Subject: Servo for our arm and leg modules

We supply arm and leg modules to a large maker of teaching robots, who reopens our prices every year. We need a serial bus servo: motor, gearing, angle sensing and control in one case. We would take 100,000 a year. It sells in the lower middle of the market, so cost weighs on every choice, but stripped gears come back to us.

At 12 V it must give 2.94 N·m at stall, 0.98 N·m rated and 45 rpm unloaded, on about 32 W at most. It moves 1.5 kg on a 100 mm lever for a few minutes at a time, with the axis pointing any way. The shaft end must also take 30 N sideways and 100 N outwards. The output turns endlessly and knows its angle within a turn at power-up, in steps of 0.1° or finer, with less than 1° of slack. With the power off, pupils pose the arm by hand.

Our links exist already. Their pocket is 45.5 × 25 mm, with the output axis 10.3 mm from one end. Mounting faces are 32 mm apart, with 2 mm thread-forming screws in two rows 20.5 mm apart: at 8.3 and 29 mm from the axis in front, 8.3 and 32.75 mm behind. Our yokes bolt to four M3 holes on a 14 mm circle at each end of the axis, outer faces 37.25 mm apart. Some users fit their own horns, for the 25-tooth, 5.9 mm spline with an M3 screw.

Servos are chained by three-way, 2.5 mm pitch leads (5264 plugs) carrying ground, 6 to 12.6 V and half-duplex TTL data at 1 Mbit/s. Use is indoors and dry, 0 to 40 °C. Mass should be 55 g without whatever the yokes bolt to.

We expect the usual shop for small drives: die casting, stamping, turning, milling, moulding, gear cutting and electronics assembly, with suppliers of sintered parts, heat treatment, plating, motors and bearings.

# The design

**What the loads come to**

Stall equals 3 kg on the 100 mm lever. The 1.5 kg payload needs 1.47 N·m, half of that. With the axis upright the same payload doesn't turn the shaft but tilts it, also with 1.47 N·m, so the bearings must take stall torque and tilt together.

A 16 × 19 mm brushed motor gives 14 mN·m at stall and 15,500 rpm free. Speed sets the ratio: 15,500 / 45 = 344. Torque then needs 2.94 / 344 = 8.5 mN·m, so the train may lose up to 39%. A brushless motor would need three phases of drive, which a price-led product can't justify.

**A long reduction in a short case**

A worm would give the ratio in fewer steps, but pupils couldn't turn it by hand. Spur gears can be driven backwards.

The output wheel is limited by the 10.1 mm to the case's end. In module 0.4 it has 43 teeth, and with an 11-tooth pinion gives 3.9:1. Two more meshes would have to make 88:1, or 9.4:1 each. A 9-tooth pinion would then need an 84-tooth wheel, 25.5 mm across in module 0.3, wider than the pocket. So there are four meshes: 9:36, 9:43, 10:46 and 11:43, together 343.7:1.

Along the case, the yoke's disc reaches 9.6 mm from the axis, the two bus sockets take 11.6 to 16.5 mm, and the motor 17 to 33 mm. That puts the motor 25 mm from the output. Two clusters on one pin would save a pin, but even with a first mesh on 10 mm centres the last would span 15 mm. Its pinion would have a 6.4 mm pitch radius against the wheel's 8.6, only 1.3:1. Each cluster therefore has its own pin, and the third wheel overhangs the output wheel with a 0.4 mm gap.

**Teeth to survive a stall**

The last mesh carries 2.94 / 0.0086 = 342 N. By the Lewis formula a 5 mm face sees about 342 / (5 × 0.4 × 0.4) = 430 MPa at the tooth root, too much for free-cutting brass. Contact pressure peaks where one pair of teeth starts to bear alone, at 190 × √(364 / (5 × 0.47)) = 2,360 MPa at stall and 1,360 at rated torque; hardened flanks take 2,400 at rest and 1,500 for good. All gears after the first mesh are therefore case-hardened 16MnCr5. The first mesh carries about 10 N and stays brass.

A hob can't cut a small pinion close beside a larger wheel, so they are separate pieces. The pinion's teeth, turned down to a stub, key into a broached bore in the wheel, which is pressed on. The motor pinion has only 0.37 mm of metal over its shaft, so it slips over the flat and is glued.

**Holding the centres in nylon**

The case is PA6-GF30, injection moulded, which suits 100,000 a year. Its three shells weigh about 16 g; in die-cast aluminium the same volume would weigh 16 × 2.7 / 1.36 = 32 g.

Three shells let the gears go in from the front, and the motor and board from behind. The middle shell's deck holds the lower bearing and all three pins, and one half of the mould forms these seats. Two ribbed dowels, 29 mm apart, line up the front cover's seats. The output mesh has 0.05 mm of backlash, which is gone when its centres are 0.05 / (2 tan 20°) = 0.07 mm too close, or 0.085 mm with the pin's play. The mould's core pins are corrected until the centres hold within 0.02 mm, since dowels and run-out take more.

The third pin presses with about 270 N below and 190 N above. Bare, its 2 mm would put 39 and 49 MPa on the nylon. Brass bushes of 5.4 mm bring that to 14 and 18 MPa. The thin pins stand directly in the moulding. Pins are ordered up to 0.2 mm short and never long, so none can hold the cover off its seam.

**The output shaft**

The wheel sits between two ball bearings 12 mm apart. Its tooth force, 364 N along the line of action, puts 226 N on the inner and 138 N on the outer. The payload's tilt adds 1,470 / 12 = 122 N to each. That makes 348 N on the 618/6, which bears 440, and 260 N on the MR126, which bears 295. These are static ratings, which differ between makers (some list under 350 for the 618/6), so the order states them.

The shaft is turned brass with milled V grooves. At the spline's 5.3 mm root, round the M3 thread, stall gives 16 × 2,940 × 5.3 / (π(5.3⁴ − 3⁴)) = 112 MPa in shear. The payload's tilt adds as much in bending, together √(112² + 3 × 112²) = 224 MPa. C360 yields at about 170 to 310 by temper, so the order must state one that bears this. The steel wheel presses onto a second set of grooves, up to a 7 mm collar.

**Angle, board and leads**

A potentiometer has a dead sector and wears. A magnet in a moulded adapter in the shaft's inner end, 1 mm above a 12-bit sensor chip, has neither fault and reads 4,096 steps a turn.

The chip sits on the one control board, across the rear of the case. Both sockets are soldered to it and open through the rear cover. Two short wires run to the motor's tags, and nothing passes through the shaft. A thermistor from the board is glued to the motor's can.

**Meeting the yoke**

Two loose 6061 discs carry the M3 holes. The front one fits the spline and comes off for users' own horns. The rear one turns on a plain 5.8 mm boss of the rear cover, with 0.23 mm or more of play because the nylon swells with damp and round its screw. A third ball bearing would run truer, at more cost.

**Building and opening it**

Bush, pins and deck bearing go into the middle shell. The motor comes from behind, over a peg that allows one position, and two screws hold it. Output shaft, then first, third and second clusters drop in from the front and are greased, and the front cover goes on. The board follows from behind; its wires are soldered while the rear is open. Four 2 × 24 mm screws pass through from the front into the rear cover. The same four open it for service, and with the disc off, the front cover slips off pins and shaft.

**Check against the brief**

- Stall, 2.94 N·m: to be tested. The train must be at least 61% efficient. Stall is for about 2 s, then the firmware cuts the drive to a fifth.
- Stripped gears: to be tested, with knocks on the arm too. At stall the flanks are within 2% of their limit, so a wider last mesh must be worked out before release.
- Speed: missed with any drag. 15,500 / 343.7 = 45.1 rpm leaves almost nothing for drag in the train. A faster winding must make up the measured drag, its current capped for 32 W. Fewer, thicker turns give the same torque for the same heat, so the train still needs 61%.
- Input: to be tested. The motor takes 12 V × 2.7 A = 32.4 W at stall, right at the limit before any scatter in its winding.
- Rated 0.98 N·m, and 1.5 kg at 100 mm: missed as a steady load, and from 40 °C for minutes at a time too. The closed case sheds roughly 0.0063 m² × 10 W/m²K × 30 K = 2 W. The winding, 12 V / 2.7 A = 4.4 Ω, makes 3.6 W at rated torque (0.9 A) and 8 W with the payload held level (1.35 A). Only about 0.7 N·m can be held for good. From 40 °C the motor's 17 g take up 17 × 0.46 × 30 = 235 J, half a minute of those 8 W, before the firmware stops it at 70 °C, so its can needs a heat path into the case. The pocket allows no larger case, so how long must 0.98 N·m be held?
- 30 N sideways: met at a steady stall; knocks are to be tested. With stall torque the outer bearing carries 138 + 46 = 184 N. Stall, tilt and side load all in one direction make 306 N, just over its static 295, but the shaft then stands still. Handbooks let a ball bearing at rest and free of shocks carry twice its static rating, 2 × 295 = 590 N.
- 100 N outwards: to be tested. It passes from collar to outer bearing to front cover.
- Endless turning, angle at power-up: met, in steps of 0.088°.
- Slack under 1°: missed at the widest centres, otherwise to be tested. The estimate is 0.8°, and wide centres add to it: 0.06 mm, which pins, dowels and run-out allow, gives 2 × 0.06 × tan 20° / 8.6 = 0.005 rad or 0.29° at the last mesh alone. That misses, so dowels and gears must be made truer.
- Posing by hand: to be tested for effort. A gentle fall when power fails: missed. There is no brake, so a loaded arm drops. The remedy has still to be chosen, and must pass the 2.7 × 1.47 / (344 × 0.014) = 0.8 A that the sinking payload drives, more under a pupil's hand, and up to 12 V / 4.4 Ω = 2.7 A for a moment if power fails at full speed. A normally closed switch must short the motor whenever its drive is off; the payload then sinks at 45 × 1.47 / (344 × 0.014) = 14 rpm, or 1.3 × 14 = 18 rpm with the copper at 100 °C, less what the train's drag takes, but posing stiffens.
- Pocket: met at nominal size, 45.22 × 24.72 mm, with the axis 10.11 mm from the end. Only 0.09 mm is free at the far end, so the moulding's scatter and swelling are to be tested there. Room damp alone adds about 0.2% × 35 = 0.07 mm, so the far end must be drawn in.
- Mounting holes and faces: met, at 8.3 and 29 mm in front, 8.3 and 32.75 mm behind, 32 mm apart, if the links are open over the front panel and the rear hump, which stand 1.1 and 1.9 mm above those faces.
- Yoke: met at the nominal 37.25 mm. The discs can move apart a little but not closer, so the fit on a thick case is to be tested. The rear disc is level with the hump over the motor's tail, so the yoke's cheek must end short of the hump, and clear the bus plugs and their leads. Both cheeks must clear the screw heads, 5.6 mm across in front and 8 mm behind.
- Spline and M3 screw: met, with 25 teeth, 5.9 mm across, and 6 mm of thread.
- Bus and supply: sockets met; 1 Mbit/s and the range of 6 to 12.6 V to be tested, as the board's circuit is only outlined so far. The sockets carry 3 A and one stalled servo takes 2.7 A, so long chains need extra feeds. Eight held payloads draw 8 × 8 W / 12 V = 5.3 A and can scorch the first socket, so each supply pin has a 3 A fuse beside it on the board. As 5.3 A is only 1.8 times the fuse's rating, it is to be tested that it opens before the socket scorches. That it stays whole when eight servos start together, at up to 8 × 2.7 = 21.6 A for a moment, is to be tested too: it is soldered in, and once blown it cuts off every servo behind it, so loaded arms drop.
- Indoors, dry, 0 to 40 °C: dry use is met without seals; 40 °C is to be tested with the duty, and 0 °C for the grease's drag.
- Mass, 55 g: missed. Bought parts 23 g, shells 16, shaft and output wheel 12, clusters, pins and bushes 8 and board 2 make about 61 g. Plastic gears would be lighter, but would strip at stall. Can the buyer take 62 g, with up to 1 g for the switch?
- Cost: not costed. Quotes for 100,000 a year are needed before release.

**Next, and not yet in the model below**

1. Before release, choose the switch and try it on a board, together with the fuses.
2. Before release, settle winding and current cap, widen the last mesh, give the motor's can its heat path, make dowels and gears truer, and draw in the case's far end.
3. Ask the buyer about holding time, mass and the openings in links and yokes.

design.py (build123d, millimetres) builds the pieces and their assembly, and ends with product, the parts list, where each made piece names the folder of its shop programs. Its other words: bodies: what moves as one, the first standing still; joins: how the copies of a body hold; joints: a tree, each at 0 in the pose drawn; couples: gears, screws, belts and cables; cables: drawn only; order: each copy with the way it comes from, and how far; show: about six seconds of the product at work; stands: false if it is held, hung or bolted down; mounted: what a wall, door or bench holds; beside: lies by the product; part_of: the larger machine; yearly: how many are made in a year; spec: the ratings, loads, sizes and flows of such a product; drives: what moves each axis; tools: tool points with their payload. Part 1 of 2:

FILE: design.py
"""Serial bus servo 12 V, 2.94 N m at stall, four spur meshes, endless output with a 12-bit magnetic encoder."""
import math
from collections import namedtuple

from build123d import *


# ---------------------------------------------------------------- case
# The output axis is x = y = 0; the tip of the idler boss is z = 0.
LENGTH, WIDTH, AXIS_TO_END = 45.22, 24.72, 10.11
NEAR, FAR = -AXIS_TO_END, LENGTH - AXIS_TO_END
BEVEL, BEVEL_R, CORNER_R = 2.6, 2.0, 2.1
BODY_T, OVER_LEDGES, OVER_PANEL, OVER_DISCS = 29, 32, 35, 37.25
REAR = 4.0
FRONT = REAR + BODY_T
REAR_SEAM, FRONT_SEAM = REAR + 10, REAR + 22.8
LEDGE_H = (OVER_LEDGES - BODY_T) / 2
REAR_LEDGE, FRONT_LEDGE = REAR - LEDGE_H, FRONT + LEDGE_H
HUMP = REAR_LEDGE - 1.9
PANEL = HUMP + OVER_PANEL
DRAFT, SEAM_CHAMFER, EDGE_R = 0.5, 0.1, 0.15
WALL, FLOOR, SKIN = 1.6, 1.4, 0.8  # side walls, faces, and what is left under a pocket
BLEND_R = 0.4  # at the floors of the rooms and the roots of the bosses
LEDGE_X, LEDGE_SLOPE = 5.4, 25
SCOOP_R, SCOOP_SLOPE = 10.8, 14  # room for the discs
PANEL_W, PANEL_SLOPE = 14.0, 5
RECESS_D, RECESS_DEPTH, SHAFT_HOLE = 10.6, 0.4, 6.2
TICK_R, TICK_W, TICK_DEPTH = 9.0, 0.35, 0.2
LABEL_X, LABEL_SIZE, LABEL_R, LABEL_T = 22.7, (15.1, 9.6), 0.6, 0.15
LABEL_RECESS, LABEL_DEPTH = (15.9, 10.9), 0.2
NOTCH_W, NOTCH_H = 2.6, 2.0
NOTCH_L = 4.0
IDLER_D, IDLER_PLAY, IDLER_PILOT = 6.0, 0.2, 2.5  # the idler disc runs on the moulded boss, which swells with damp and round its screw
IDLER_DEPTH, IDLER_SCREW_L, IDLER_SCREW_HEAD = 6.5, 6, 8.0
WINDOW_X, WINDOW_W, CHANNEL_W = (11.2, 16.8), 20.6, 13.0
HUMP_X, HUMP_RAMP, HUMP_W, HUMP_SLOPE = (17.5, 30.2), 2.6, 18.4, 6
HUMP_RECESS, HUMP_RECESS_DEPTH, HUMP_DIMPLE = (6.0, 12.0), 0.3, (2.2, 0.2)
TONGUE_XS, TONGUE_END, TONGUE_T, TONGUE_H, TONGUE_PLAY = [(-3.5, 5), (11.5, 26)], 13.0, 0.8, 0.9, 0.06
LEAD_IN = 0.3  # of seats, tongues, dowels and pins

# Mounting holes for a bracket's 2 mm thread-forming screws
MOUNT_Y, MOUNT_X = 20.5 / 2, 18.41 - AXIS_TO_END
FRONT_PITCH, REAR_PITCH = 20.7, 24.45
PILOT_D, MOUNT_BOSS_R, MOUNT_CHAMFER = 1.7, 1.75, 0.12
MOUNT_DEPTH, REAR_MOUNT_DEPTH = 4.5, 5.0
NEAR_MOUNTS = [(MOUNT_X, s * MOUNT_Y) for s in (-1, 1)]
FRONT_MOUNTS = NEAR_MOUNTS + [(MOUNT_X + FRONT_PITCH, s * MOUNT_Y) for s in (-1, 1)]

# Two opposite mounting bosses of the front cover end in dowels, which keep the gears' seats in line
DOWELS, DOWEL_HOLE, DOWEL_L, DOWEL_BOSS_R = FRONT_MOUNTS[1:3], 1.8, 2.0, 2.0
DOWEL_CORE, DOWEL_CREST, DOWEL_RIB_R, DOWEL_RIBS = 1.6, 1.82, 0.4, 4  # crush ribs centre them in the middle shell without play

# Case screws; the far pair shares its bores with the rear mounting holes
NEAR_SCREWS = [(-7.3, s * 9.4) for s in (-1, 1)]
FAR_SCREWS = [(MOUNT_X + REAR_PITCH, s * MOUNT_Y) for s in (-1, 1)]
SCREW_D, SCREW_HEAD_D, SCREW_HEAD_H = 2.0, 3.2, 1.35
SCREW_L, SCREW_THREAD, SCREW_HOLE, SCREW_BOSS_R, COUNTERBORE_BOSS_R = 24, 8, 2.2, 2.1, 2.6
COUNTERBORE_D, NEAR_SEAT, FAR_SEAT, POCKET_R = 3.5, FRONT - 1.65, FRONT, 1.9

# ---------------------------------------------------------------- gear train
Gear = namedtuple("Gear", "module teeth shift tip_d backlash pressure")
PINION_THINNING, TOPPING = 0.02, 0.15  # topped pinions keep a land of a third of the module, so that their tips don't harden through


def mesh(module, pinion, wheel, shift, backlash):
    """A 20 degree pinion and its wheel, shifted equally and oppositely."""
    return (Gear(module, pinion, shift, round(module * (pinion + 2 + 2 * (shift - TOPPING)), 2), PINION_THINNING, 20),
            Gear(module, wheel, -shift, round(module * (wheel + 2 - 2 * shift), 2), round(backlash - PINION_THINNING, 3), 20))


def centres(pinion, wheel):
    return pinion.module * (pinion.teeth + wheel.teeth) / 2


def root_d(gear):
    return gear.module * (gear.teeth - 2.5 + 2 * gear.shift)


def polar(radius, degrees, about=(0, 0)):
    return (about[0] + radius * math.cos(math.radians(degrees)), about[1] + radius * math.sin(math.radians(degrees)))


def heading(a, b):
    return math.degrees(math.atan2(b[1] - a[1], b[0] - a[0]))


# The moulds' core pins are corrected until the centres are within 0.02; with the dowels and the gears' run-out that is 0.06,
# and the output mesh binds at 0.085 under size, the others at 0.1. Backlash at the output is 0.8 degrees, with the pins' play.
# The steel gears are case-hardened: their flanks bear 1500 MPa for good and 2400 at rest, and take 1130 at rated torque and 1950 at stall.
SMALL_PINION, FIRST_WHEEL = mesh(0.3, 9, 36, 0.5, 0.06)  # the motor and the first cluster have the same teeth
SECOND_WHEEL = mesh(0.3, 9, 43, 0.5, 0.06)[1]
SECOND_PINION, THIRD_WHEEL = mesh(0.3, 10, 46, 0.45, 0.06)
THIRD_PINION, OUTPUT_WHEEL = mesh(0.4, 11, 43, 0.4, 0.05)
MESHES = [(SMALL_PINION, FIRST_WHEEL), (SMALL_PINION, SECOND_WHEEL), (SECOND_PINION, THIRD_WHEEL), (THIRD_PINION, OUTPUT_WHEEL)]
RATIOS = [wheel.teeth / pinion.teeth for pinion, wheel in MESHES]
RATIO = math.prod(RATIOS)

OUTPUT_AT, MOTOR_AT = (0, 0), (25.0, 0)
FIRST_AT = polar(centres(*MESHES[0]), 133, MOTOR_AT)
THIRD_AT = polar(centres(*MESHES[3]), -18)
_span, _reach, _back = math.dist(THIRD_AT, FIRST_AT), centres(*MESHES[2]), centres(*MESHES[1])
SECOND_AT = polar(_reach, heading(THIRD_AT, FIRST_AT) - math.degrees(math.acos((_reach**2 + _span**2 - _back**2) / (2 * _reach * _span))), THIRD_AT)

# Open ball bearings. Stall torque and the payload's tilt together put 350 N on the inner one (it bears 440) and 260 N on the outer (295)
Bearing = namedtuple("Bearing", "name bore d width inner_ring_d outer_ring_bore static_n")
INNER, OUTER = Bearing("618/6", 6, 13, 3.5, 8.0, 11.0, 440), Bearing("MR126", 6, 12, 3.0, 7.7, 10.2, 295)
BEARING_GRIP, RING_CHAMFER = 0.06, 0.15  # a light press in nylon; the shaft shuts each bearing in

# Heights of the train, each gear resting on its lower bearing or boss
END_PLAY = 0.2  # outlasts the 0.1 of each of the two mouldings
GEAR_GAP = END_PLAY + 0.2  # above a wheel, to the next wheel or the cover
FIRST_FACE, SECOND_FACE, THIRD_FACE, OUTPUT_FACE, OUTPUT_HUB = 1.3, 1.3, 2.5, 5.0, 0.3
MOTOR_FACE, MOTOR_DECK_T, PIN_BOSS_H = 22.8, 1.3, 1.3
HIGH_DECK = MOTOR_FACE + MOTOR_DECK_T
SHORT_PINION_Z = HIGH_DECK + PIN_BOSS_H
THIRD_Z = SHORT_PINION_Z + 0.25
SECOND_Z = THIRD_Z + THIRD_FACE + GEAR_GAP
COLLAR_Z = THIRD_Z - GEAR_GAP
OUTPUT_Z = COLLAR_Z - OUTPUT_FACE
LOW_DECK, DECK_T = OUTPUT_Z - OUTPUT_HUB, 1.5
INNER_BEARING, OUTER_BEARING = LOW_DECK - INNER.width, FRONT - RECESS_DEPTH - SKIN - 0.1 - OUTER.width

# Each cluster turns on a hardened pin, a light press in the deck and a slip fit in the cover, which shut it in
Pin = namedtuple("Pin", "d length at z")
PIN_PLAY, PIN_SLIP, PIN_GRIP, PIN_FLOOR, PIN_BOSS_WALL = 0.03, 0.02, 0.01, 0.6, 1.2
PIN_SHORT = 0.2  # the pins are ordered up to so much short and never long, so that none holds the cover off its seam
# The third pin takes 270 N below and 190 N above at stall; knurled brass bushes, closed in all round, spread that to 20 MPa on the nylon
BUSH_SEAT, BUSH_GRIP, BUSH_CHAMFER, BUSH_LEAD, DECK_BUSH_L = 5.4, 0.05, 0.2, 0.2, 3.5
PIVOT_BUSH_Z, PIVOT_BUSH_TOP = SECOND_Z + SECOND_FACE + GEAR_GAP, FRONT - SKIN
PIVOT_BUSH_L = PIVOT_BUSH_TOP - PIVOT_BUSH_Z
DECK_BUSH_Z = LOW_DECK - DECK_BUSH_L
FIRST_PIN, SECOND_PIN = Pin(1.0, 10, FIRST_AT, MOTOR_FACE + PIN_FLOOR), Pin(1.5, 10, SECOND_AT, MOTOR_FACE + PIN_FLOOR)
THIRD_PIN = Pin(2.0, 16, THIRD_AT, PIVOT_BUSH_TOP - END_PLAY - 16)
DECK_BUSH_BORE, PIVOT_BUSH_BORE = THIRD_PIN.d, THIRD_PIN.d + PIN_SLIP  # the m6 pin is a light press in a hole reamed to its size

# Each pinion's teeth are turned down to stubs at one end, and key it into the broached bore of its wheel. Both its ends are plain thrust rings
Pinion = namedtuple("Pinion", "gear bore length stub_d stub_z stub_top ring_d")
STUB_GRIP = 0.012  # a light press that leaves the bore its size, set with retaining compound
STUB_LEAD, WHEEL_MOUTH, RING_H, BORE_CHAMFER = 0.3, 0.1, 0.15, 0.08
SHORT_STUB_Z = SECOND_Z - SHORT_PINION_Z
SHORT_STUB_TOP = SHORT_STUB_Z + SECOND_FACE + STUB_LEAD
SHORT_PINION_L, LONG_PINION_L = SHORT_STUB_TOP + RING_H, PIVOT_BUSH_Z - END_PLAY - LOW_DECK
SMALL = Pinion(SMALL_PINION, FIRST_PIN.d + PIN_PLAY, SHORT_PINION_L, 2.9, SHORT_STUB_Z, SHORT_STUB_TOP, 2.0)
SECOND = Pinion(SECOND_PINION, SECOND_PIN.d + PIN_PLAY, SHORT_PINION_L, 3.2, SHORT_STUB_Z, SHORT_STUB_TOP, 2.4)
THIRD = Pinion(THIRD_PINION, THIRD_PIN.d + PIN_PLAY, LONG_PINION_L, 4.4, THIRD_Z - LOW_DECK, THIRD_Z + THIRD_FACE - LOW_DECK, 3.1)  # its stub ends flush, clear of the second wheel
FIRST_Z = SHORT_PINION_Z + SHORT_PINION_L - SHORT_STUB_Z  # the first cluster stands wheel down; this is its wheel's upper face

# ---------------------------------------------------------------- output shaft
Serration = namedtuple("Serration", "tip_d root_d")
SERRATIONS, GROOVE_ANGLE = 25, 90
SPLINE = Serration(5.9, 5.3)  # the 25T servo spline, 5.9 mm, with 90 degree V grooves and an M3 bore
SPLINE_TOP, SPLINE_CHAMFER = FRONT + 3.4, 0.3
SPLINE_Z = FRONT - RECESS_DEPTH - 0.2  # the grooves run out inside the cover's hole, above the journal
SEAT, SEAT_GRIP, SEAT_RUN_OUT = Serration(6.6, 6.1), 0.08, 0.45  # the hard output wheel is pressed on like grooves, up to the collar, and beds into their flanks
HORN_THREAD, HORN_PITCH, HORN_MOUTH = 3.0, 0.5, 3.6
HORN_THREAD_L, HORN_DRILL_L = 6.0, 7.5
SHAFT_Z, JOURNAL_D, COLLAR_D, HUB_D = INNER_BEARING - LEAD_IN, INNER.bore, 7.0, 7.8
SOCKET_CLEAR = 0.1  # of a serrated bore at its tips and roots, so that it bears on its flanks
PLUG_D, PLUG_L, PLUG_BORE_L = 3.0, 3.0, 4.4  # reamed seat of the magnet adapter
PLUG_CORE, PLUG_CREST, PLUG_RIB_R, PLUG_RIBS = 3.02, 3.1, 0.4, 6  # a light press, with crush ribs for the mould's scatter

# ---------------------------------------------------------------- motor
MOTOR_D, MOTOR_L, NOSE_D, NOSE_L, TAIL_D, TAIL_L = 16, 19, 5, 1.4, 5, 1.2
MOTOR_RPM, MOTOR_FLOOR = 15500, 1.0
MOTOR_SHAFT_D, MOTOR_FLAT, MOTOR_PINION_L = 1.5, 1.3, 2.6
MOTOR_PINION_PLAY = 0.02  # the thin pinion slips on over the shaft's flat, and retaining compound holds it
MOTOR_PINION_Z = FIRST_Z - (FIRST_FACE + MOTOR_PINION_L) / 2
MOTOR_PEG, PEG_D, PEG_L, PEG_PLAY = polar(5.5, 330), 1.2, 1.0, 0.15  # a peg under the deck lets the motor in one way only
MOTOR_SCREWS = [polar(5, a) for a in (60, 240)]
MOTOR_SCREW_D, MOTOR_SCREW_HOLE, MOTOR_SCREW_L, MOTOR_THREAD_L = 1.6, 1.8, 3, 2.2
TERMINAL_Y, TERMINAL_SIZE = 6.0, (1.6, 0.3, 1.4)
RIB_T = 1.0

# ---------------------------------------------------------------- electronics
SOCKET_SIZE, SOCKET_PITCH, SOCKET_X, SOCKET_BACK = (4.9, 9.9, 5.9), 2.5, 13.4, 3.1  # Molex SPOX 5267-03A
SOCKET_YS, SOCKET_PIN_D, SOCKET_HOLE = (-5, 5), 0.7, 0.85
FUSE_SIZE, FUSE_X = (3.2, 1.6, 0.6), 9.5  # a 1206 chip fuse beside each socket's supply pin
BOARD_Z, BOARD_T, BOARD_X, BOARD_W = 8.9, 1.2, (-8.0, 21.2), 20.6
BOARD_TOP = BOARD_Z + BOARD_T
BOARD_GAP, BOARD_R, BOARD_BACKING = 0.5, 0.5, 0.25
POSTS, POST_R, POST_PILOT, POST_CORE = [(3.0, s * 7.9) for s in (-1, 1)], 1.9, 1.4, 2.0
BOARD_HOLE, BOARD_SCREW_D, BOARD_SCREW_L = 2.0, 1.7, 6
KEY_X, KEY_T, KEY_Y, KEY_PLAY = 8.6, 1.2, 9.3, 0.15  # ribs that carry and locate the board
WIRE_PADS, WIRE_HOLE, WIRE_D = [(19.6, s * 9.0) for s in (-1, 1)], 0.8, 0.9
NTC_ANGLE, NTC_R, NTC_PITCH, NTC_HOLE, NTC_LEAD_D = 225, 9.6, 1.2, 0.5, 0.3  # the thermistor's holes, about the motor's axis
NTC_HEAD, NTC_DROP, NTC_GLUE = (0.9, 1.8, 2.0), 1.0, 0.05  # its head is glued to the motor's can
NTC_AT = polar(NTC_R, NTC_ANGLE, MOTOR_AT)
NTC_PADS = [polar(s * NTC_PITCH / 2, NTC_ANGLE + 90, NTC_AT) for s in (-1, 1)]
CHIP_SIZE, CHIP_LIFT, AIR_GAP = (3.9, 4.9, 1.45), 0.15, 1.0  # SOIC-8
MAGNET_D, MAGNET_H = 4, 2
MAGNET_Z = BOARD_TOP + CHIP_LIFT + CHIP_SIZE[2] + AIR_GAP
CUP_D, STEM_BORE, ADAPTER_L = 5.8, 1.3, SHAFT_Z + PLUG_L - MAGNET_Z

# ---------------------------------------------------------------- discs, supplied loose
DISC_D, DISC_PCD, DISC_THREAD, DISC_HUB_D, DISC_CHAMFER = 19.2, 14, 3.0, 9.0, 0.2
DRIVE_FLANGE, IDLER_FLANGE, DRIVE_HOLE, IDLER_BORE = 2.5, 2.2, 3.2, 6.03
DRIVE_DISC_H = HUMP + OVER_DISCS - FRONT + 0.1
SOCKET_DEPTH = DRIVE_DISC_H - (HUMP + OVER_DISCS - SPLINE_TOP)
SOCKET_MOUTH, RELIEF_D, RELIEF_W = 6.3, 6.3, 0.7  # the socket's lead-in, and the groove that its broach runs out into
IDLER_DISC_H = REAR - HUMP

UP = (Align.CENTER, Align.CENTER, Align.MIN)
DOWN = (Align.CENTER, Align.CENTER, Align.MAX)


# ================================================================ sketches and features that pieces share
def inset_at(z):
    """How far draft has drawn the case in at that height; it is largest at the front seam."""
    return abs(z - FRONT_SEAM) * math.tan(math.radians(DRAFT))


def plan(inset=0.0):
    """The case's outline."""
    near, far, side = NEAR + inset, FAR - inset, WIDTH / 2 - inset
    bevel = BEVEL - inset * (2 - math.sqrt(2))
    with BuildSketch() as sketch:
        Polygon((near, bevel - side), (near + bevel, -side), (far, -side), (far, side), (near + bevel, side), (near, side - bevel), align=None)
        fillet(sketch.vertices().group_by(Axis.X)[-1], CORNER_R - inset)
        fillet(sketch.vertices().filter_by_position(Axis.X, near - 1, 0), BEVEL_R - inset)
    return sketch.sketch


def patch(x0, x1, width, radius=0.0, y=0.0):
    """A rectangle from x0 to x1."""
    with BuildSketch() as sketch:
        with Locations(((x0 + x1) / 2, y)):
            RectangleRounded(x1 - x0, width, radius) if radius else Rectangle(x1 - x0, width)
    return sketch.sketch


def discs(points, radius):
    with BuildSketch() as sketch:
        with Locations(*points):
            Circle(radius)
    return sketch.sketch


def room_plan(inset, x0=NEAR, x1=FAR, near_boss=SCREW_BOSS_R):
    """The room inside the walls, from x0 to x1, less a block in each corner for its screw."""
    block = 12
    with BuildSketch() as sketch:
        add(patch(max(x0, NEAR + inset), min(x1, FAR - inset), WIDTH - 2 * inset))
        for screws, radius in ((NEAR_SCREWS, near_boss), (FAR_SCREWS, SCREW_BOSS_R)):
            out = block / 2 - radius
            with Locations(*[(x + math.copysign(out, x), y + math.copysign(out, y)) for x, y in screws]):
                RectangleRounded(block, block, radius, mode=Mode.SUBTRACT)
    return sketch.sketch


def tongue_plan(seam, play=0.0):
    """Tongues on the inner half of the middle shell's rim; with play, the rebates that they enter."""
    outer = inset_at(seam) + WALL - TONGUE_T - play
    thick = TONGUE_T + (0.5 if play else 0)
    with BuildSketch() as sketch:
        for side in (-1, 1):
            for x0, x1 in TONGUE_XS:
                add(patch(x0 - play, x1 + play, thick, y=side * (WIDTH / 2 - outer - thick / 2)))
        add(patch(FAR - outer - thick, FAR - outer, TONGUE_END + 2 * play))
    return sketch.sketch


def drafted(sketch, start, end, angle=DRAFT):
    """The sketch drawn from height start to height end, narrowing on its way."""
    with BuildPart() as part:
        for face in sketch.moved(Location((0, 0, start))).faces():
            extrude(face if face.normal_at().Z * (end - start) > 0 else -face, abs(end - start), taper=angle)
    return part.part


def tongues(seam, way):
    """The tongues at a seam, with a lead-in along their outer edges."""
    with BuildPart() as part:
        add(drafted(tongue_plan(seam), seam, seam + way * TONGUE_H, 1))
        outer = inset_at(seam) + WALL - TONGUE_T + 0.1
        tips = rim_at(part, seam + way * TONGUE_H)
        chamfer([edge for edge in tips if abs(edge.center().Y) > WIDTH / 2 - outer or edge.center().X > FAR - outer], LEAD_IN)
    return part.part


def pocket(sketch, mouth, floor):
    """A drafted room with a blend round its floor."""
    with BuildPart() as part:
        add(drafted(sketch, mouth, floor))
        fillet(rim_at(part, floor), BLEND_R)
    return part.part


def bosses(points, radius, root, tip):
    """Drafted round bosses, each with a blend at its root."""
    foot, way = radius + BLEND_R, math.copysign(1, tip - root)
    top = radius - (abs(tip - root) - BLEND_R) * math.tan(math.radians(DRAFT))
    with BuildPart() as boss:
        with BuildSketch(Plane.XZ):
            with BuildLine():
                Polyline((radius, root + way * BLEND_R), (top, tip), (0, tip), (0, root), (foot, root))
                RadiusArc((foot, root), (radius, root + way * BLEND_R), way * BLEND_R)
            make_face()
        revolve(axis=Axis.Z)
    with BuildPart() as part:
        with Locations(*points):
            add(boss.part)
    return part.part


def turned(profile):
    """A body of revolution about z through (radius, z) corners."""
    with BuildPart() as part:
        with BuildSketch(Plane.XZ):
            Polygon(*profile, align=None)
        revolve(axis=Axis.Z)
    return part.part


def core_pins(points, diameter, mouth, end, lead_in=0.0):
    """Moulded holes from their mouth to their end, with a lead-in."""
    radius, way = diameter / 2, math.copysign(1, end - mouth)
    lip = [(radius + lead_in, mouth), (radius, mouth + way * lead_in)] if lead_in else [(radius, mouth)]
    with BuildPart() as part:
        with Locations(*points):
            add(turned([(0, mouth), *lip, (radius, end), (0, end)]))
    return part.part


def rim_at(part, z):
    """The outer edges of the level faces at that height."""
    return [edge for face in part.faces().filter_by(Plane.XY) if abs(face.center().Z - z) < 0.001 for edge in face.outer_wire().edges()]


def ledge(face, top):
    """The sloping plinth on a cover's face, scooped out for the disc."""
    with BuildSketch() as base:
        add(plan(inset_at(face)))
        add(patch(LEDGE_X, FAR + 1, WIDTH + 2), mode=Mode.INTERSECT)
    with BuildPart() as part:
        add(drafted(base.sketch, face, top, LEDGE_SLOPE))
        rim = SCOOP_R + abs(top - face) * math.tan(math.radians(SCOOP_SLOPE))
        add(turned([(0, face), (SCOOP_R, face), (rim, top), (0, top)]), mode=Mode.SUBTRACT)
    return part.part


def ticks(face, floor, angles):
    """Marks that the disc's position is read by."""
    with BuildSketch() as marks:
        for angle in angles:
            add(patch(TICK_R, SCOOP_R - 0.2 if angle == 0 else WIDTH / 2 + 1, TICK_W), rotation=angle)
    return drafted(marks.sketch, face, floor, 10)


def teeth_plan(gear, outside=None):
    """Involute teeth, the first on +x; outside tops them."""
    pitch = gear.module * gear.teeth / 2
    alpha = math.radians(gear.pressure)
    base, root, tip = pitch * math.cos(alpha), root_d(gear) / 2, (outside or gear.tip_d) / 2
    thickness = gear.module * (math.pi / 2 + 2 * gear.shift * math.tan(alpha)) - gear.backlash

    def flank(radius, side):
        angle = math.acos(min(base / radius, 1))
        return polar(radius, side * math.degrees(thickness / (2 * pitch) + math.tan(alpha) - alpha - math.tan(angle) + angle))

    start = max(base, root)
    radii = [start + (tip - start) * (k / 4) ** 1.5 for k in range(5)]
    with BuildSketch() as tooth:
        with BuildLine():
            for side in (-1, 1):
                Line((0, 0), flank(start, side))
                Spline(*[flank(r, side) for r in radii])
            ThreePointArc(flank(tip, -1), (tip, 0), flank(tip, 1))
        make_face()
    with BuildSketch() as sketch:
        Circle(root)
        with PolarLocations(0, gear.teeth):
            add(tooth.sketch)
    return sketch.sketch


def groove_plan(root):
    """The V grooves of a serration down to that diameter, the first on +x."""
    depth = 0.4
    half = depth * math.tan(math.radians(GROOVE_ANGLE / 2))
    with BuildSketch() as sketch:
        with PolarLocations(root / 2, SERRATIONS):
            Polygon((0, 0), (depth, -half), (depth, half), align=None)
    return sketch.sketch


def socket_plan(serration, grip=0.0):
    """The bore that fits a serration's flanks without play; grip draws them in."""
    with BuildSketch() as sketch:
        Circle((serration.tip_d + SOCKET_CLEAR / 2) / 2)
        add(groove_plan(serration.root_d - grip), mode=Mode.SUBTRACT)
        Circle((serration.root_d + SOCKET_CLEAR) / 2)
    return sketch.sketch


def countersink(diameter, z, way):
    """A 90 degree cone with its mouth at that height."""
    return turned([(0, z), (diameter / 2, z), (0, z + way * diameter / 2)])


# ================================================================ front cover
def front_skin():
    """The front cover as the outer half of its mould shapes it."""
    with BuildPart() as part:
        add(drafted(plan(), FRONT_SEAM, FRONT))
        chamfer(part.edges().group_by(Axis.Z)[0], SEAM_CHAMFER)
        add(ledge(FRONT, PANEL))
        # steps down from the panel to the two mounting ledges
        lean = (PANEL + 1 - FRONT_LEDGE) * math.tan(math.radians(PANEL_SLOPE))
        with BuildSketch(Plane.YZ):
            Polygon((PANEL_W / 2, FRONT_LEDGE), (WIDTH, FRONT_LEDGE), (WIDTH, PANEL + 1), (PANEL_W / 2 - lean, PANEL + 1), align=None)
            mirror(about=Plane.YZ)
        extrude(amount=FAR + 1, mode=Mode.SUBTRACT)
        add(drafted(discs(FRONT_MOUNTS, MOUNT_BOSS_R + 0.1), FRONT, FRONT_LEDGE, 4))
        # open corners for the far screws, counterbores for the near ones
        for x, y in FAR_SCREWS:
            add(drafted(patch(x - POCKET_R - 0.1, x + 6, 8, POCKET_R, y + math.copysign(4 - POCKET_R - 0.1, y)), PANEL, FAR_SEAT, 2), mode=Mode.SUBTRACT)
        fillet(rim_at(part, PANEL), EDGE_R)
        fillet([edge for edge in rim_at(part, FRONT_LEDGE) if abs(abs(edge.center().Y) - PANEL_W / 2) > 0.01], EDGE_R)
        fillet([edge for edge in rim_at(part, FRONT) if edge.bounding_box().min.X < 0], EDGE_R)
        add(core_pins(NEAR_SCREWS, COUNTERBORE_D, FRONT, NEAR_SEAT), mode=Mode.SUBTRACT)
        for mount in FRONT_MOUNTS:  # those over the dowels go deeper, to core their bosses
            floor = FRONT_SEAM + RIB_T if mount in DOWELS else FRONT_LEDGE - MOUNT_DEPTH
            add(core_pins([mount], PILOT_D, FRONT_LEDGE, floor, MOUNT_CHAMFER), mode=Mode.SUBTRACT)
        add(drafted(discs([OUTPUT_AT], RECESS_D / 2), FRONT, FRONT - RECESS_DEPTH, 5), mode=Mode.SUBTRACT)
        add(drafted(patch(LABEL_X - LABEL_RECESS[0] / 2, LABEL_X + LABEL_RECESS[0] / 2, LABEL_RECESS[1], 0.4), PANEL, PANEL - LABEL_DEPTH, 5), mode=Mode.SUBTRACT)
        add(ticks(FRONT, FRONT - TICK_DEPTH, (-90, 0, 90)), mode=Mode.SUBTRACT)
    return part.part


def dowel_plan():
    """The bosses that meet at the dowels, each run into its wall."""
    reach = WIDTH / 2 - WALL / 2 - MOUNT_Y + DOWEL_BOSS_R
    with BuildSketch() as sketch:
        for x, y in DOWELS:
            add(patch(x - DOWEL_BOSS_R, x + DOWEL_BOSS_R, reach, 1.2, math.copysign(MOUNT_Y - DOWEL_BOSS_R + reach / 2, y)))
    return sketch.sketch


def front_room():
    """What the core of the mould hollows out of the front cover."""
    low, high, top = FRONT - FLOOR, FRONT_LEDGE - FLOOR, PANEL - LABEL_DEPTH - FLOOR
    raised = SCOOP_R + WALL + 0.6
    with BuildPart() as part:
        add(pocket(room_plan(WALL, near_boss=COUNTERBORE_BOSS_R), FRONT_SEAM, low))
        add(pocket(patch(raised, FAR_SCREWS[0][0] - SCREW_BOSS_R - 1.2, 2 * (MOUNT_Y - MOUNT_BOSS_R - 0.1), 1), low, high))
        add(pocket(patch(raised + 0.2, FAR - WALL - 0.8, PANEL_W - 2 * FLOOR, 1), low, top))
        add(drafted(tongue_plan(FRONT_SEAM, TONGUE_PLAY), FRONT_SEAM, FRONT_SEAM + TONGUE_H + 0.2, 1))
        # bosses of the bearing, the bush, the two thin pins, the mounting holes and the dowels
        pin_bosses = SHORT_PINION_Z + SHORT_PINION_L + END_PLAY
        add(bosses([OUTPUT_AT], OUTER.d / 2 + FLOOR, low, OUTER_BEARING), mode=Mode.SUBTRACT)
        add(drafted(discs([THIRD_AT], BUSH_SEAT / 2 + FLOOR), top, PIVOT_BUSH_Z), mode=Mode.SUBTRACT)
        for pin in (FIRST_PIN, SECOND_PIN):
            add(bosses([pin.at], pin.d / 2 + PIN_BOSS_WALL, top, pin_bosses), mode=Mode.SUBTRACT)
        add(drafted(discs([p for p in FRONT_MOUNTS if p not in DOWELS], MOUNT_BOSS_R + 0.1), low, FRONT_LEDGE - MOUNT_DEPTH - SKIN), mode=Mode.SUBTRACT)
        add(drafted(dowel_plan(), high, FRONT_SEAM), mode=Mode.SUBTRACT)
        # seats; the bearing's shoulder touches its outer ring only
        add(core_pins([OUTPUT_AT], OUTER.d - BEARING_GRIP, OUTER_BEARING, OUTER_BEARING + OUTER.width, LEAD_IN))
        add(core_pins([OUTPUT_AT], OUTER.outer_ring_bore, OUTER_BEARING, FRONT - RECESS_DEPTH - SKIN))
        add(core_pins([OUTPUT_AT], SHAFT_HOLE, OUTER_BEARING, FRONT - RECESS_DEPTH))
        add(core_pins([THIRD_AT], BUSH_SEAT, PIVOT_BUSH_Z, PIVOT_BUSH_TOP, BUSH_LEAD))
        for pin in (FIRST_PIN, SECOND_PIN):
            add(core_pins([pin.at], pin.d + PIN_SLIP, pin_bosses, pin.z + pin.length + END_PLAY, BUSH_LEAD))
        add(core_pins(NEAR_SCREWS, SCREW_HOLE, FRONT_SEAM, NEAR_SEAT))
        add(core_pins(FAR_SCREWS, SCREW_HOLE, FRONT_SEAM, FAR_SEAT))
    return part.part


def ribbed_dowel():
    """It hangs from the front seam, with a lead-in on its core and on each rib."""
    core, tip = DOWEL_CORE / 2, FRONT_SEAM - DOWEL_L
    with BuildPart() as part:
        add(turned([(0, FRONT_SEAM), (core, FRONT_SEAM), (core, tip + LEAD_IN), (core - LEAD_IN, tip), (0, tip)]))
        with PolarLocations(DOWEL_CREST / 2 - DOWEL_RIB_R, DOWEL_RIBS):
            add(turned([(0, FRONT_SEAM), (DOWEL_RIB_R, FRONT_SEAM), (DOWEL_RIB_R, tip + 0.9), (DOWEL_RIB_R - 0.15, tip + 0.4), (0, tip + 0.4)]))
    return part.part


def make_front_cover():
    with BuildPart() as part:
        add(front_skin())
        add(front_room(), mode=Mode.SUBTRACT)
        with Locations(*DOWELS):
            add(ribbed_dowel())
    return part.part


# ================================================================ middle shell
STEP_X = THIRD_AT[0] + BUSH_SEAT / 2 + 0.8  # where the deck steps up over the motor


def gear_room():
    """The room above the middle shell's deck, with the seats that open into it."""
    with BuildPart() as part:
        add(pocket(room_plan(WALL), FRONT_SEAM, HIGH_DECK))
        add(pocket(room_plan(WALL, x1=STEP_X), FRONT_SEAM, LOW_DECK))
        add(drafted(discs([OUTPUT_AT], OUTPUT_WHEEL.tip_d / 2 + 0.25), FRONT_SEAM, LOW_DECK))
        add(drafted(dowel_plan(), LOW_DECK, FRONT_SEAM), mode=Mode.SUBTRACT)
        for dowel, floor in zip(DOWELS, (LOW_DECK, HIGH_DECK)):
            add(core_pins([dowel], DOWEL_HOLE, FRONT_SEAM, floor, BUSH_LEAD))
        for pin in (FIRST_PIN, SECOND_PIN):
            add(bosses([pin.at], pin.d / 2 + PIN_BOSS_WALL, HIGH_DECK, SHORT_PINION_Z), mode=Mode.SUBTRACT)
            add(core_pins([pin.at], pin.d - PIN_GRIP, SHORT_PINION_Z, pin.z, BORE_CHAMFER))
        add(core_pins([THIRD_AT], BUSH_SEAT, LOW_DECK, DECK_BUSH_Z, LEAD_IN))
        add(core_pins([THIRD_AT], THIRD_PIN.d + 0.1, LOW_DECK, THIRD_PIN.z))
        add(core_pins([OUTPUT_AT], INNER.d - BEARING_GRIP, LOW_DECK, INNER_BEARING, LEAD_IN))
        add(core_pins([OUTPUT_AT], INNER.outer_ring_bore, LOW_DECK, INNER_BEARING - RIB_T))
        with Locations(MOTOR_AT):
            add(core_pins(MOTOR_SCREWS, MOTOR_SCREW_HOLE, HIGH_DECK, MOTOR_FACE))
        add(core_pins(POSTS, POST_CORE, LOW_DECK, BOARD_Z + BOARD_SCREW_L + 1))
        add(core_pins(NEAR_SCREWS + FAR_SCREWS, SCREW_HOLE, FRONT_SEAM, (FRONT_SEAM + REAR_SEAM) / 2, 0.2))
    return part.part


def make_middle_shell():
    under = LOW_DECK - DECK_T
    rim = inset_at(REAR_SEAM) + WALL
    clear = WIDTH / 2 - inset_at(BOARD_Z) - WALL - 0.15  # what hangs below the rim passes inside the rear cover
    with BuildPart() as part:
        add(drafted(plan(), FRONT_SEAM, REAR_SEAM))
        chamfer(part.edges().group_by(Axis.Z)[0] + part.edges().group_by(Axis.Z)[-1], SEAM_CHAMFER)
        # room for the board and the motor, under the two levels of the deck
        add(pocket(room_plan(rim), REAR_SEAM, under), mode=Mode.SUBTRACT)
        add(pocket(room_plan(rim, x0=STEP_X + DECK_T), REAR_SEAM, MOTOR_FACE), mode=Mode.SUBTRACT)
        # bosses of the inner bearing and the third bush, and their ribs
        add(bosses([OUTPUT_AT], INNER.d / 2 + 1.2, under, INNER_BEARING - RIB_T))
        add(drafted(discs([THIRD_AT], BUSH_SEAT / 2 + FLOOR), under, THIRD_PIN.z - SKIN))
        add(drafted(patch(NEAR + RIB_T, 0, RIB_T), under, INNER_BEARING - 0.6))
        add(drafted(patch(THIRD_AT[0] + 0.9, THIRD_AT[0] + 0.9 + RIB_T, WIDTH - 2 * RIB_T), under, INNER_BEARING - 0.6))
        with Locations(MOTOR_AT):
            add(drafted(discs([MOTOR_PEG], PEG_D / 2), MOTOR_FACE, MOTOR_FACE - PEG_L, 10))
        for side in (-1, 1):
            # ribs that guide the motor's can
            guide = WIDTH / 2 - RIB_T - MOTOR_D / 2 - 0.05
            add(drafted(patch(MOTOR_AT[0] - RIB_T / 2 - 0.1, MOTOR_AT[0] + RIB_T / 2 + 0.1, guide, y=side * (WIDTH / 2 - RIB_T - guide / 2)), MOTOR_FACE, REAR_SEAM + 1))
            # posts and keyed ribs for the board, each tied to the wall
            x, y = POSTS[1]
            add(bosses([(x, side * y)], POST_R + 0.1, under, BOARD_TOP))
            for at, inner in ((x, y), (KEY_X, KEY_Y - RIB_T)):
                add(drafted(patch(at - KEY_T / 2 - 0.1, at + KEY_T / 2 + 0.1, clear + 1 - inner, y=side * (clear + 1 + inner) / 2), under, REAR_SEAM))
            add(drafted(patch(KEY_X - KEY_T / 2 - 0.04, KEY_X + KEY_T / 2 + 0.04, clear - KEY_Y + RIB_T - 0.07, y=side * (clear + KEY_Y - RIB_T + 0.07) / 2), REAR_SEAM, BOARD_TOP))
            add(drafted(patch(KEY_X - KEY_T / 2, KEY_X + KEY_T / 2, clear - KEY_Y - 0.05, y=side * (clear + KEY_Y - 0.05) / 2), BOARD_TOP, BOARD_Z + 0.1, 2))
        add(tongues(FRONT_SEAM, 1))
        add(tongues(REAR_SEAM, -1))
        add(core_pins([MOTOR_AT], NOSE_D + 0.05, MOTOR_FACE, HIGH_DECK, 0.3), mode=Mode.SUBTRACT)
        add(core_pins(POSTS, POST_PILOT, BOARD_TOP, BOARD_Z + BOARD_SCREW_L + 1, 0.15), mode=Mode.SUBTRACT)
        add(core_pins(NEAR_SCREWS + FAR_SCREWS, SCREW_HOLE, REAR_SEAM, (FRONT_SEAM + REAR_SEAM) / 2), mode=Mode.SUBTRACT)
        add(gear_room(), mode=Mode.SUBTRACT)
    return part.part


# ================================================================ rear cover
def hump(inset=0.0):
    """The hump over the motor's tail, with its ramp toward the sockets; with an inset, the room in it."""
    ramp = HUMP_RAMP / (REAR_LEDGE - HUMP)
    base, tip, x0 = REAR_LEDGE + inset, HUMP + inset + (0.1 if inset else 0), HUMP_X[0] + inset / 3
    with BuildPart() as part:
        add(drafted(patch(x0 - 1, HUMP_X[1] - inset, HUMP_W - 2 * inset, 0.3), base, tip, HUMP_SLOPE))
        with BuildSketch(Plane.XZ):
            Polygon((x0 - 2, base), (x0 - 2, tip), (x0 + ramp * (base - tip), tip), (x0, base), align=None)
        extrude(amount=WIDTH / 2, both=True, mode=Mode.SUBTRACT)
    return part.part


def rear_skin():
    """The rear cover as the outer half of its mould shapes it."""
    with BuildPart() as part:
        add(drafted(plan(inset_at(REAR_SEAM)), REAR_SEAM, REAR))
        chamfer(part.edges().group_by(Axis.Z)[-1], SEAM_CHAMFER)
        add(ledge(REAR, REAR_LEDGE))
        add(drafted(discs(NEAR_MOUNTS + FAR_SCREWS, MOUNT_BOSS_R + 0.1), REAR, REAR_LEDGE, 4))
        fillet([edge for edge in rim_at(part, REAR) if edge.bounding_box().min.X < 0], EDGE_R)
        add(drafted(patch(LEDGE_X, WINDOW_X[0] + 1, CHANNEL_W), REAR_LEDGE, REAR, 5), mode=Mode.SUBTRACT)
        add(hump())
        fillet(rim_at(part, HUMP), EDGE_R)
        add(drafted(patch(MOTOR_AT[0] - HUMP_RECESS[0] / 2, MOTOR_AT[0] + HUMP_RECESS[0] / 2, HUMP_RECESS[1], 0.6), HUMP, HUMP + HUMP_RECESS_DEPTH, 5), mode=Mode.SUBTRACT)
        add(drafted(discs([MOTOR_AT], HUMP_DIMPLE[0] / 2), HUMP + HUMP_RECESS_DEPTH, HUMP + HUMP_RECESS_DEPTH + HUMP_DIMPLE[1], 45), mode=Mode.SUBTRACT)
        # boss that the idler disc turns on, with the pilot for its 3 mm screw
        boss = (IDLER_D - IDLER_PLAY) / 2
        add(turned([(0, REAR), (boss, REAR), (boss - 0.02, LEAD_IN), (boss - LEAD_IN, 0), (0, 0)]))
        add(core_pins([OUTPUT_AT], IDLER_PILOT, 0, IDLER_DEPTH, 0.3), mode=Mode.SUBTRACT)
        add(drafted(patch(NEAR - 1, NEAR + NOTCH_L, NOTCH_W), REAR, REAR + NOTCH_H, 2), mode=Mode.SUBTRACT)
        add(ticks(REAR, REAR + TICK_DEPTH, (-90, 90)), mode=Mode.SUBTRACT)
        add(core_pins(NEAR_MOUNTS + FAR_SCREWS, PILOT_D, REAR_LEDGE, REAR_LEDGE + REAR_MOUNT_DEPTH, MOUNT_CHAMFER), mode=Mode.SUBTRACT)
    return part.part


def rear_room():
    """What the core of the mould hollows out of the rear cover, and the window of the sockets."""
    low, deep = REAR + FLOOR, REAR_LEDGE + MOTOR_FLOOR
    with BuildPart() as part:
        add(pocket(room_plan(inset_at(REAR_SEAM) + WALL), REAR_SEAM, low))
        add(pocket(room_plan(inset_at(REAR_SEAM) + WALL, x0=WINDOW_X[0] + 2), REAR_SEAM, deep))
        add(hump(FLOOR))
        add(drafted(patch(WINDOW_X[0] - 0.03, WINDOW_X[1] + 0.03, WINDOW_W + 0.06), low + BLEND_R, REAR_LEDGE))
        add(drafted(tongue_plan(REAR_SEAM, TONGUE_PLAY), REAR_SEAM, REAR_SEAM - TONGUE_H - 0.2, 1))
        # bosses behind the idler's pilot, the notch and the mounting holes; the last also back the board
        add(bosses([OUTPUT_AT], IDLER_PILOT / 2 + 1.2, low, IDLER_DEPTH + SKIN), mode=Mode.SUBTRACT)
        add(drafted(patch(NEAR, NEAR + NOTCH_L + RIB_T, NOTCH_W + 2 * RIB_T), low, REAR + NOTCH_H + RIB_T), mode=Mode.SUBTRACT)
        add(drafted(discs(NEAR_MOUNTS, MOUNT_BOSS_R + 0.2), low, BOARD_Z - BOARD_BACKING), mode=Mode.SUBTRACT)
        add(core_pins(NEAR_SCREWS, PILOT_D, REAR_SEAM, low, 0.3))
        add(core_pins(FAR_SCREWS, PILOT_D, REAR_SEAM, REAR_LEDGE + REAR_MOUNT_DEPTH, 0.3))
    return part.part


def make_rear_cover():
    with BuildPart() as part:
        add(rear_skin())
        add(rear_room(), mode=Mode.SUBTRACT)
    return part.part


def make_label():
    with BuildPart() as part:
        with BuildSketch():
            RectangleRounded(*LABEL_SIZE, LABEL_R)
        extrude(amount=LABEL_T)
    return part.part


# ================================================================ gears
def pinion_profile(pinion):
    """The outside of a cluster pinion's blank, from its plain end at z = 0 to its stub end."""
    ring, stub, tip, c = pinion.ring_d / 2, pinion.stub_d / 2, pinion.gear.tip_d / 2, BORE_CHAMFER
    return [(ring - c / 2, 0), (ring, c / 2), (ring, RING_H), (tip - c, RING_H), (tip, RING_H + c), (tip, pinion.stub_z),
            (stub, pinion.stub_z), (stub, pinion.stub_top - STUB_LEAD), (stub - STUB_LEAD, pinion.stub_top),
            (ring, pinion.stub_top), (ring, pinion.length - c / 2), (ring - c / 2, pinion.length)]


def cluster_pinion(pinion):
    with BuildPart() as part:
        extrude(teeth_plan(pinion.gear, pinion.gear.tip_d + 0.02), pinion.length)
        add(turned([(0, 0), *pinion_profile(pinion), (0, pinion.length)]), mode=Mode.INTERSECT)
        add(core_pins([(0, 0)], pinion.bore, 0, pinion.length, BORE_CHAMFER), mode=Mode.SUBTRACT)
        add(countersink(pinion.bore + 2 * BORE_CHAMFER, pinion.length, -1), mode=Mode.SUBTRACT)
    return part.part


def cluster_wheel(gear, face, pinion):
    """Its pinion's stub enters at z = 0, through a countersink."""
    with BuildPart() as part:
        extrude(teeth_plan(gear), face)
        extrude(teeth_plan(pinion.gear, pinion.stub_d - STUB_GRIP), face, mode=Mode.SUBTRACT)
        add(countersink(pinion.stub_d + WHEEL_MOUTH, 0, 1), mode=Mode.SUBTRACT)
    return part.part


def flatted_plan(play=0.0):
    """The end of the motor's shaft, its flat on +x."""
    with BuildSketch() as sketch:
        Circle((MOTOR_SHAFT_D + play) / 2)
        add(patch(MOTOR_FLAT + (play - MOTOR_SHAFT_D) / 2, MOTOR_SHAFT_D, MOTOR_SHAFT_D), mode=Mode.SUBTRACT)
    return sketch.sketch


def make_motor_pinion():
    with BuildPart() as part:
        extrude(teeth_plan(SMALL_PINION), MOTOR_PINION_L)
        extrude(flatted_plan(MOTOR_PINION_PLAY), MOTOR_PINION_L, mode=Mode.SUBTRACT)
        add(countersink(MOTOR_SHAFT_D + 2 * BUSH_LEAD, 0, 1), mode=Mode.SUBTRACT)
    return part.part


def make_small_pinion():
    return cluster_pinion(SMALL)


def make_second_pinion():
    return cluster_pinion(SECOND)


def make_third_pinion():
    return cluster_pinion(THIRD)


def make_first_wheel():
    return cluster_wheel(FIRST_WHEEL, FIRST_FACE, SMALL)


def make_second_wheel():
    return cluster_wheel(SECOND_WHEEL, SECOND_FACE, SECOND)


def make_third_wheel():
    return cluster_wheel(THIRD_WHEEL, THIRD_FACE, THIRD)


def make_output_wheel():
    """Its hub stands on the inner bearing's inner ring; a counterbore leads the shaft in and clears the run-out of its grooves."""
    mouth, floor = (SEAT.tip_d + SOCKET_CLEAR) / 2, OUTPUT_FACE - SEAT_RUN_OUT
    with BuildPart() as part:
        extrude(teeth_plan(OUTPUT_WHEEL), OUTPUT_FACE)
        Cylinder(HUB_D / 2, OUTPUT_HUB, align=DOWN)
        add(drafted(socket_plan(SEAT, SEAT_GRIP), -OUTPUT_HUB, OUTPUT_FACE, 0), mode=Mode.SUBTRACT)
        add(turned([(0, OUTPUT_FACE), (mouth, OUTPUT_FACE), (mouth, floor), (0, floor - drill_point(2 * mouth))]), mode=Mode.SUBTRACT)
    return part.part


def shaft_profile():
    """The output shaft's outside, from the magnet's end to the spline's: journal, seat, collar, journal, spline. It is drawn at its height in the servo."""
    journal, seat, collar, spline = JOURNAL_D / 2, SEAT.tip_d / 2, COLLAR_D / 2, SPLINE.tip_d / 2
    shoulder, over_bearing = OUTER_BEARING - END_PLAY, OUTER_BEARING + OUTER.width
    return [(journal - LEAD_IN, SHAFT_Z), (journal, SHAFT_Z + LEAD_IN), (journal, LOW_DECK + 0.1), (seat, LOW_DECK + 0.1 + LEAD_IN), (seat, COLLAR_Z),
            (collar, COLLAR_Z), (collar, shoulder), (journal, shoulder), (journal, over_bearing), (spline, over_bearing + LEAD_IN),
            (spline, SPLINE_TOP - SPLINE_CHAMFER), (spline - SPLINE_CHAMFER - 0.05, SPLINE_TOP)]


def grooves(serration, mouth, end):
    """The V grooves of a serration from their open end to where they run out."""
    root, way = serration.root_d / 2, math.copysign(1, end - mouth)
    with BuildPart() as part:
        add(drafted(groove_plan(serration.root_d), mouth, end + way, 0))
        add(turned([(0, mouth), (root + 1, mouth), (root + 1, end + way), (root - 0.1, end - way * 0.1), (0, end - way * 0.1)]), mode=Mode.INTERSECT)
    return part.part


def drill_point(diameter):
    return diameter / 2 / math.tan(math.radians(59))

def make_output_shaft():
    thread, core, plug = HORN_THREAD / 2, (HORN_THREAD - HORN_PITCH) / 2, PLUG_D / 2
    with BuildPart() as part:
        add(turned([(0, SHAFT_Z), *shaft_profile(), (0, SPLINE_TOP)]))
        add(grooves(SPLINE, SPLINE_TOP, SPLINE_Z), mode=Mode.SUBTRACT)
        add(grooves(SEAT, LOW_DECK, COLLAR_Z - SEAT_RUN_OUT), mode=Mode.SUBTRACT)
        # M3 for the drive disc's screw
        add(core_pins([OUTPUT_AT], HORN_THREAD, SPLINE_TOP, SPLINE_TOP - HORN_THREAD_L, HORN_MOUTH / 2 - thread), mode=Mode.SUBTRACT)
        add(turned([(0, SPLINE_TOP), (core, SPLINE_TOP), (core, SPLINE_TOP - HORN_DRILL_L), (0, SPLINE_TOP - HORN_DRILL_L - drill_point(2 * core))]), mode=Mode.SUBTRACT)
        # seat of the magnet adapter
        add(turned([(0, SHAFT_Z), (plug + 0.2, SHAFT_Z), (plug, SHAFT_Z + 0.2), (plug, SHAFT_Z + PLUG_BORE_L), (0, SHAFT_Z + PLUG_BORE_L + drill_point(PLUG_D))]), mode=Mode.SUBTRACT)
    return part.part


def bush_profile(length):
    outside = (BUSH_SEAT + BUSH_GRIP) / 2
    return [(outside - BUSH_CHAMFER, 0), (outside, BUSH_CHAMFER), (outside, length - BUSH_CHAMFER), (outside - BUSH_CHAMFER, length)]


def bush(bore_d, length):
    bore, lead = bore_d / 2, BUSH_LEAD
    return turned([(bore, lead), (bore + lead, 0), *bush_profile(length), (bore + lead, length), (bore, length - lead)])


def make_deck_bush():
    """The third pin is pressed into it."""
    return bush(DECK_BUSH_BORE, DECK_BUSH_L)


def make_pivot_bush():
    """In the cover, it slips over the third pin."""
    return bush(PIVOT_BUSH_BORE, PIVOT_BUSH_L)


def adapter_room():
    """The magnet's pocket and the bore that cores the stem."""
    seat = MAGNET_D / 2 + 0.05
    with BuildPart() as part:
        add(turned([(0, 0), (seat + 0.1, 0), (seat, 0.1), (seat, MAGNET_H), (STEM_BORE / 2 + 0.1, MAGNET_H), (STEM_BORE / 2, ADAPTER_L), (0, ADAPTER_L)]))
        fillet(rim_at(part, MAGNET_H), 0.25)
    return part.part


def make_magnet_adapter():
    """A cup for the magnet on a hollow stem, whose ribbed end is pressed into the output shaft."""
    cup, plug, shoulder = CUP_D / 2, PLUG_CORE / 2, ADAPTER_L - PLUG_L
    with BuildPart() as part:
        add(turned([(0, 0), (cup, 0), (cup - 0.03, shoulder - 0.6), (cup - 0.6, shoulder), (plug, shoulder),
                    (plug, ADAPTER_L - 0.3), (plug - 0.15, ADAPTER_L), (0, ADAPTER_L)]))
        with PolarLocations(PLUG_CREST / 2 - PLUG_RIB_R, PLUG_RIBS):
            add(turned([(0, shoulder), (PLUG_RIB_R, shoulder), (PLUG_RIB_R, ADAPTER_L - 0.9), (PLUG_RIB_R - 0.15, ADAPTER_L - 0.4), (0, ADAPTER_L - 0.4)]))
        add(adapter_room(), mode=Mode.SUBTRACT)
    return part.part


# ================================================================ control board
def board_plan():
    """The board's outline: round the screw blocks and the motor, with a notch for each key."""
    with BuildSketch() as sketch:
        add(patch(*BOARD_X, BOARD_W))
        for x, y in NEAR_SCREWS:
            radius = SCREW_BOSS_R + BOARD_GAP
            with Locations((x + radius - 6, y + math.copysign(6 - radius, y))):
                RectangleRounded(12, 12, radius, mode=Mode.SUBTRACT)
        with Locations(MOTOR_AT):
            Circle(MOTOR_D / 2 + BOARD_GAP, mode=Mode.SUBTRACT)
        with Locations(*[(KEY_X, s * (KEY_Y - KEY_PLAY - 0.3 + 2)) for s in (-1, 1)]):
            RectangleRounded(KEY_T + 2 * KEY_PLAY, 4, BOARD_R, mode=Mode.SUBTRACT)
    return sketch.sketch


def make_control_board():
    with BuildPart() as part:
        extrude(board_plan(), BOARD_T)
        with BuildSketch():
            add(discs(POSTS, BOARD_HOLE / 2))
            add(discs(WIRE_PADS, WIRE_HOLE / 2))
            add(discs(NTC_PADS, NTC_HOLE / 2))
            add(discs([(SOCKET_X, y + k * SOCKET_PITCH) for y in SOCKET_YS for k in (-1, 0, 1)], SOCKET_HOLE / 2))
        extrude(amount=BOARD_T, mode=Mode.SUBTRACT)
    return part.part


# ================================================================ discs
def disc(flange, height):
    """Flange and hub, the outer face at z = 0, with four M3 holes for a bracket."""
    with BuildPart() as part:
        add(turned([(0, 0), *disc_profile(flange, height), (0, height)]))
        with PolarLocations(DISC_PCD / 2, 4):
            add(core_pins([OUTPUT_AT], DISC_THREAD, 0, flange, DISC_CHAMFER), mode=Mode.SUBTRACT)
    return part.part


def disc_profile(flange, height):
    rim, hub, c = DISC_D / 2, DISC_HUB_D / 2, DISC_CHAMFER
    return [(rim - c, 0), (rim, c), (rim, flange - c), (rim - c, flange), (hub, flange), (hub, height - c), (hub - c, height)]


def make_drive_disc():
    with BuildPart() as part:
        add(disc(DRIVE_FLANGE, DRIVE_DISC_H))
        Cylinder(DRIVE_HOLE / 2, DRIVE_DISC_H, align=UP, mode=Mode.SUBTRACT)
        # 25T socket, a light push fit on the spline
        floor = DRIVE_DISC_H - SOCKET_DEPTH
        add(drafted(socket_plan(SPLINE), DRIVE_DISC_H, floor, 0), mode=Mode.SUBTRACT)
        add(countersink(SOCKET_MOUTH, DRIVE_DISC_H, -1), mode=Mode.SUBTRACT)
        add(core_pins([OUTPUT_AT], RELIEF_D, floor + RELIEF_W, floor), mode=Mode.SUBTRACT)
    return part.part


def make_idler_disc():
    with BuildPart() as part:
        add(disc(IDLER_FLANGE, IDLER_DISC_H))
        add(core_pins([OUTPUT_AT], IDLER_BORE, IDLER_DISC_H, 0, DISC_CHAMFER), mode=Mode.SUBTRACT)
    return part.part


# ================================================================ bought pieces
def cross_screw(diameter, length, head_d, head_h, point):
    """A pan head screw with a cross recess; its head bears on z = 0."""
    with BuildPart() as part:
        Cylinder(head_d / 2, head_h, align=UP)
        fillet(part.edges().sort_by(Axis.Z)[-1], 0.55 * head_h)
        add(turned([(0, 0), (diameter / 2, 0), (diameter / 2, point - length), (max(diameter / 2 - point / 2, 0.2), -length), (0, -length)]))
        for plane in (Plane.XZ, Plane.YZ):
            with BuildSketch(plane):
                Polygon((-0.35 * head_d, head_h), (-0.12 * head_d, 0.15 * head_h), (0.12 * head_d, 0.15 * head_h), (0.35 * head_d, head_h), align=None)
            extrude(amount=0.085 * head_d, both=True, mode=Mode.SUBTRACT)
        add(turned([(0, head_h), (0.22 * head_d, head_h), (0.05 * head_d, 0.15 * head_h), (0, 0.15 * head_h)]), mode=Mode.SUBTRACT)
    return part.part


def make_case_screw():
    return cross_screw(SCREW_D, SCREW_L, SCREW_HEAD_D, SCREW_HEAD_H, 0.6)


def make_motor_screw():
    return cross_screw(MOTOR_SCREW_D, MOTOR_SCREW_L, 3.2, 1.3, 0.2)


def make_board_screw():
    return cross_screw(BOARD_SCREW_D, BOARD_SCREW_L, 3.2, 1.4, 1.35)


def make_drive_disc_screw():
    return cross_screw(HORN_THREAD, 6, 5.6, 2.4, 0.4)


def make_idler_screw():
    return cross_screw(3.0, IDLER_SCREW_L, IDLER_SCREW_HEAD, 1.8, 0.5)


def outer_ring(bearing):
    outer, land, cage, w = bearing.d / 2, bearing.outer_ring_bore / 2, bearing.inner_ring_d / 2 + 0.05, bearing.width
    return turned([(cage, 0.5), (land, 0.5), (land, 0), (outer - 0.1, 0), (outer, 0.1), (outer, w - 0.1), (outer - 0.1, w), (land, w), (land, w - 0.5), (cage, w - 0.5)])


def inner_ring(bearing):
    with BuildPart() as part:
        Cylinder(bearing.inner_ring_d / 2, bearing.width, align=UP)
        Cylinder(bearing.bore / 2, bearing.width, align=UP, mode=Mode.SUBTRACT)
        chamfer(part.edges().filter_by(GeomType.CIRCLE).group_by(SortBy.RADIUS)[0], RING_CHAMFER)
    return part.part


def make_deck_bearing_outer_ring():
    return outer_ring(INNER)


def make_deck_bearing_inner_ring():
    return inner_ring(INNER)


def make_cover_bearing_outer_ring():
    return outer_ring(OUTER)


def make_cover_bearing_inner_ring():
    return inner_ring(OUTER)


def dowel_pin(pin):
    radius, lead = pin.d / 2, min(LEAD_IN, pin.d / 5)
    return turned([(0, 0), (radius - lead, 0), (radius, lead), (radius, pin.length - lead), (radius - lead, pin.length), (0, pin.length)])


def make_first_pin():
    return dowel_pin(FIRST_PIN)


def make_second_pin():
    return dowel_pin(SECOND_PIN)


def make_third_pin():
    return dowel_pin(THIRD_PIN)
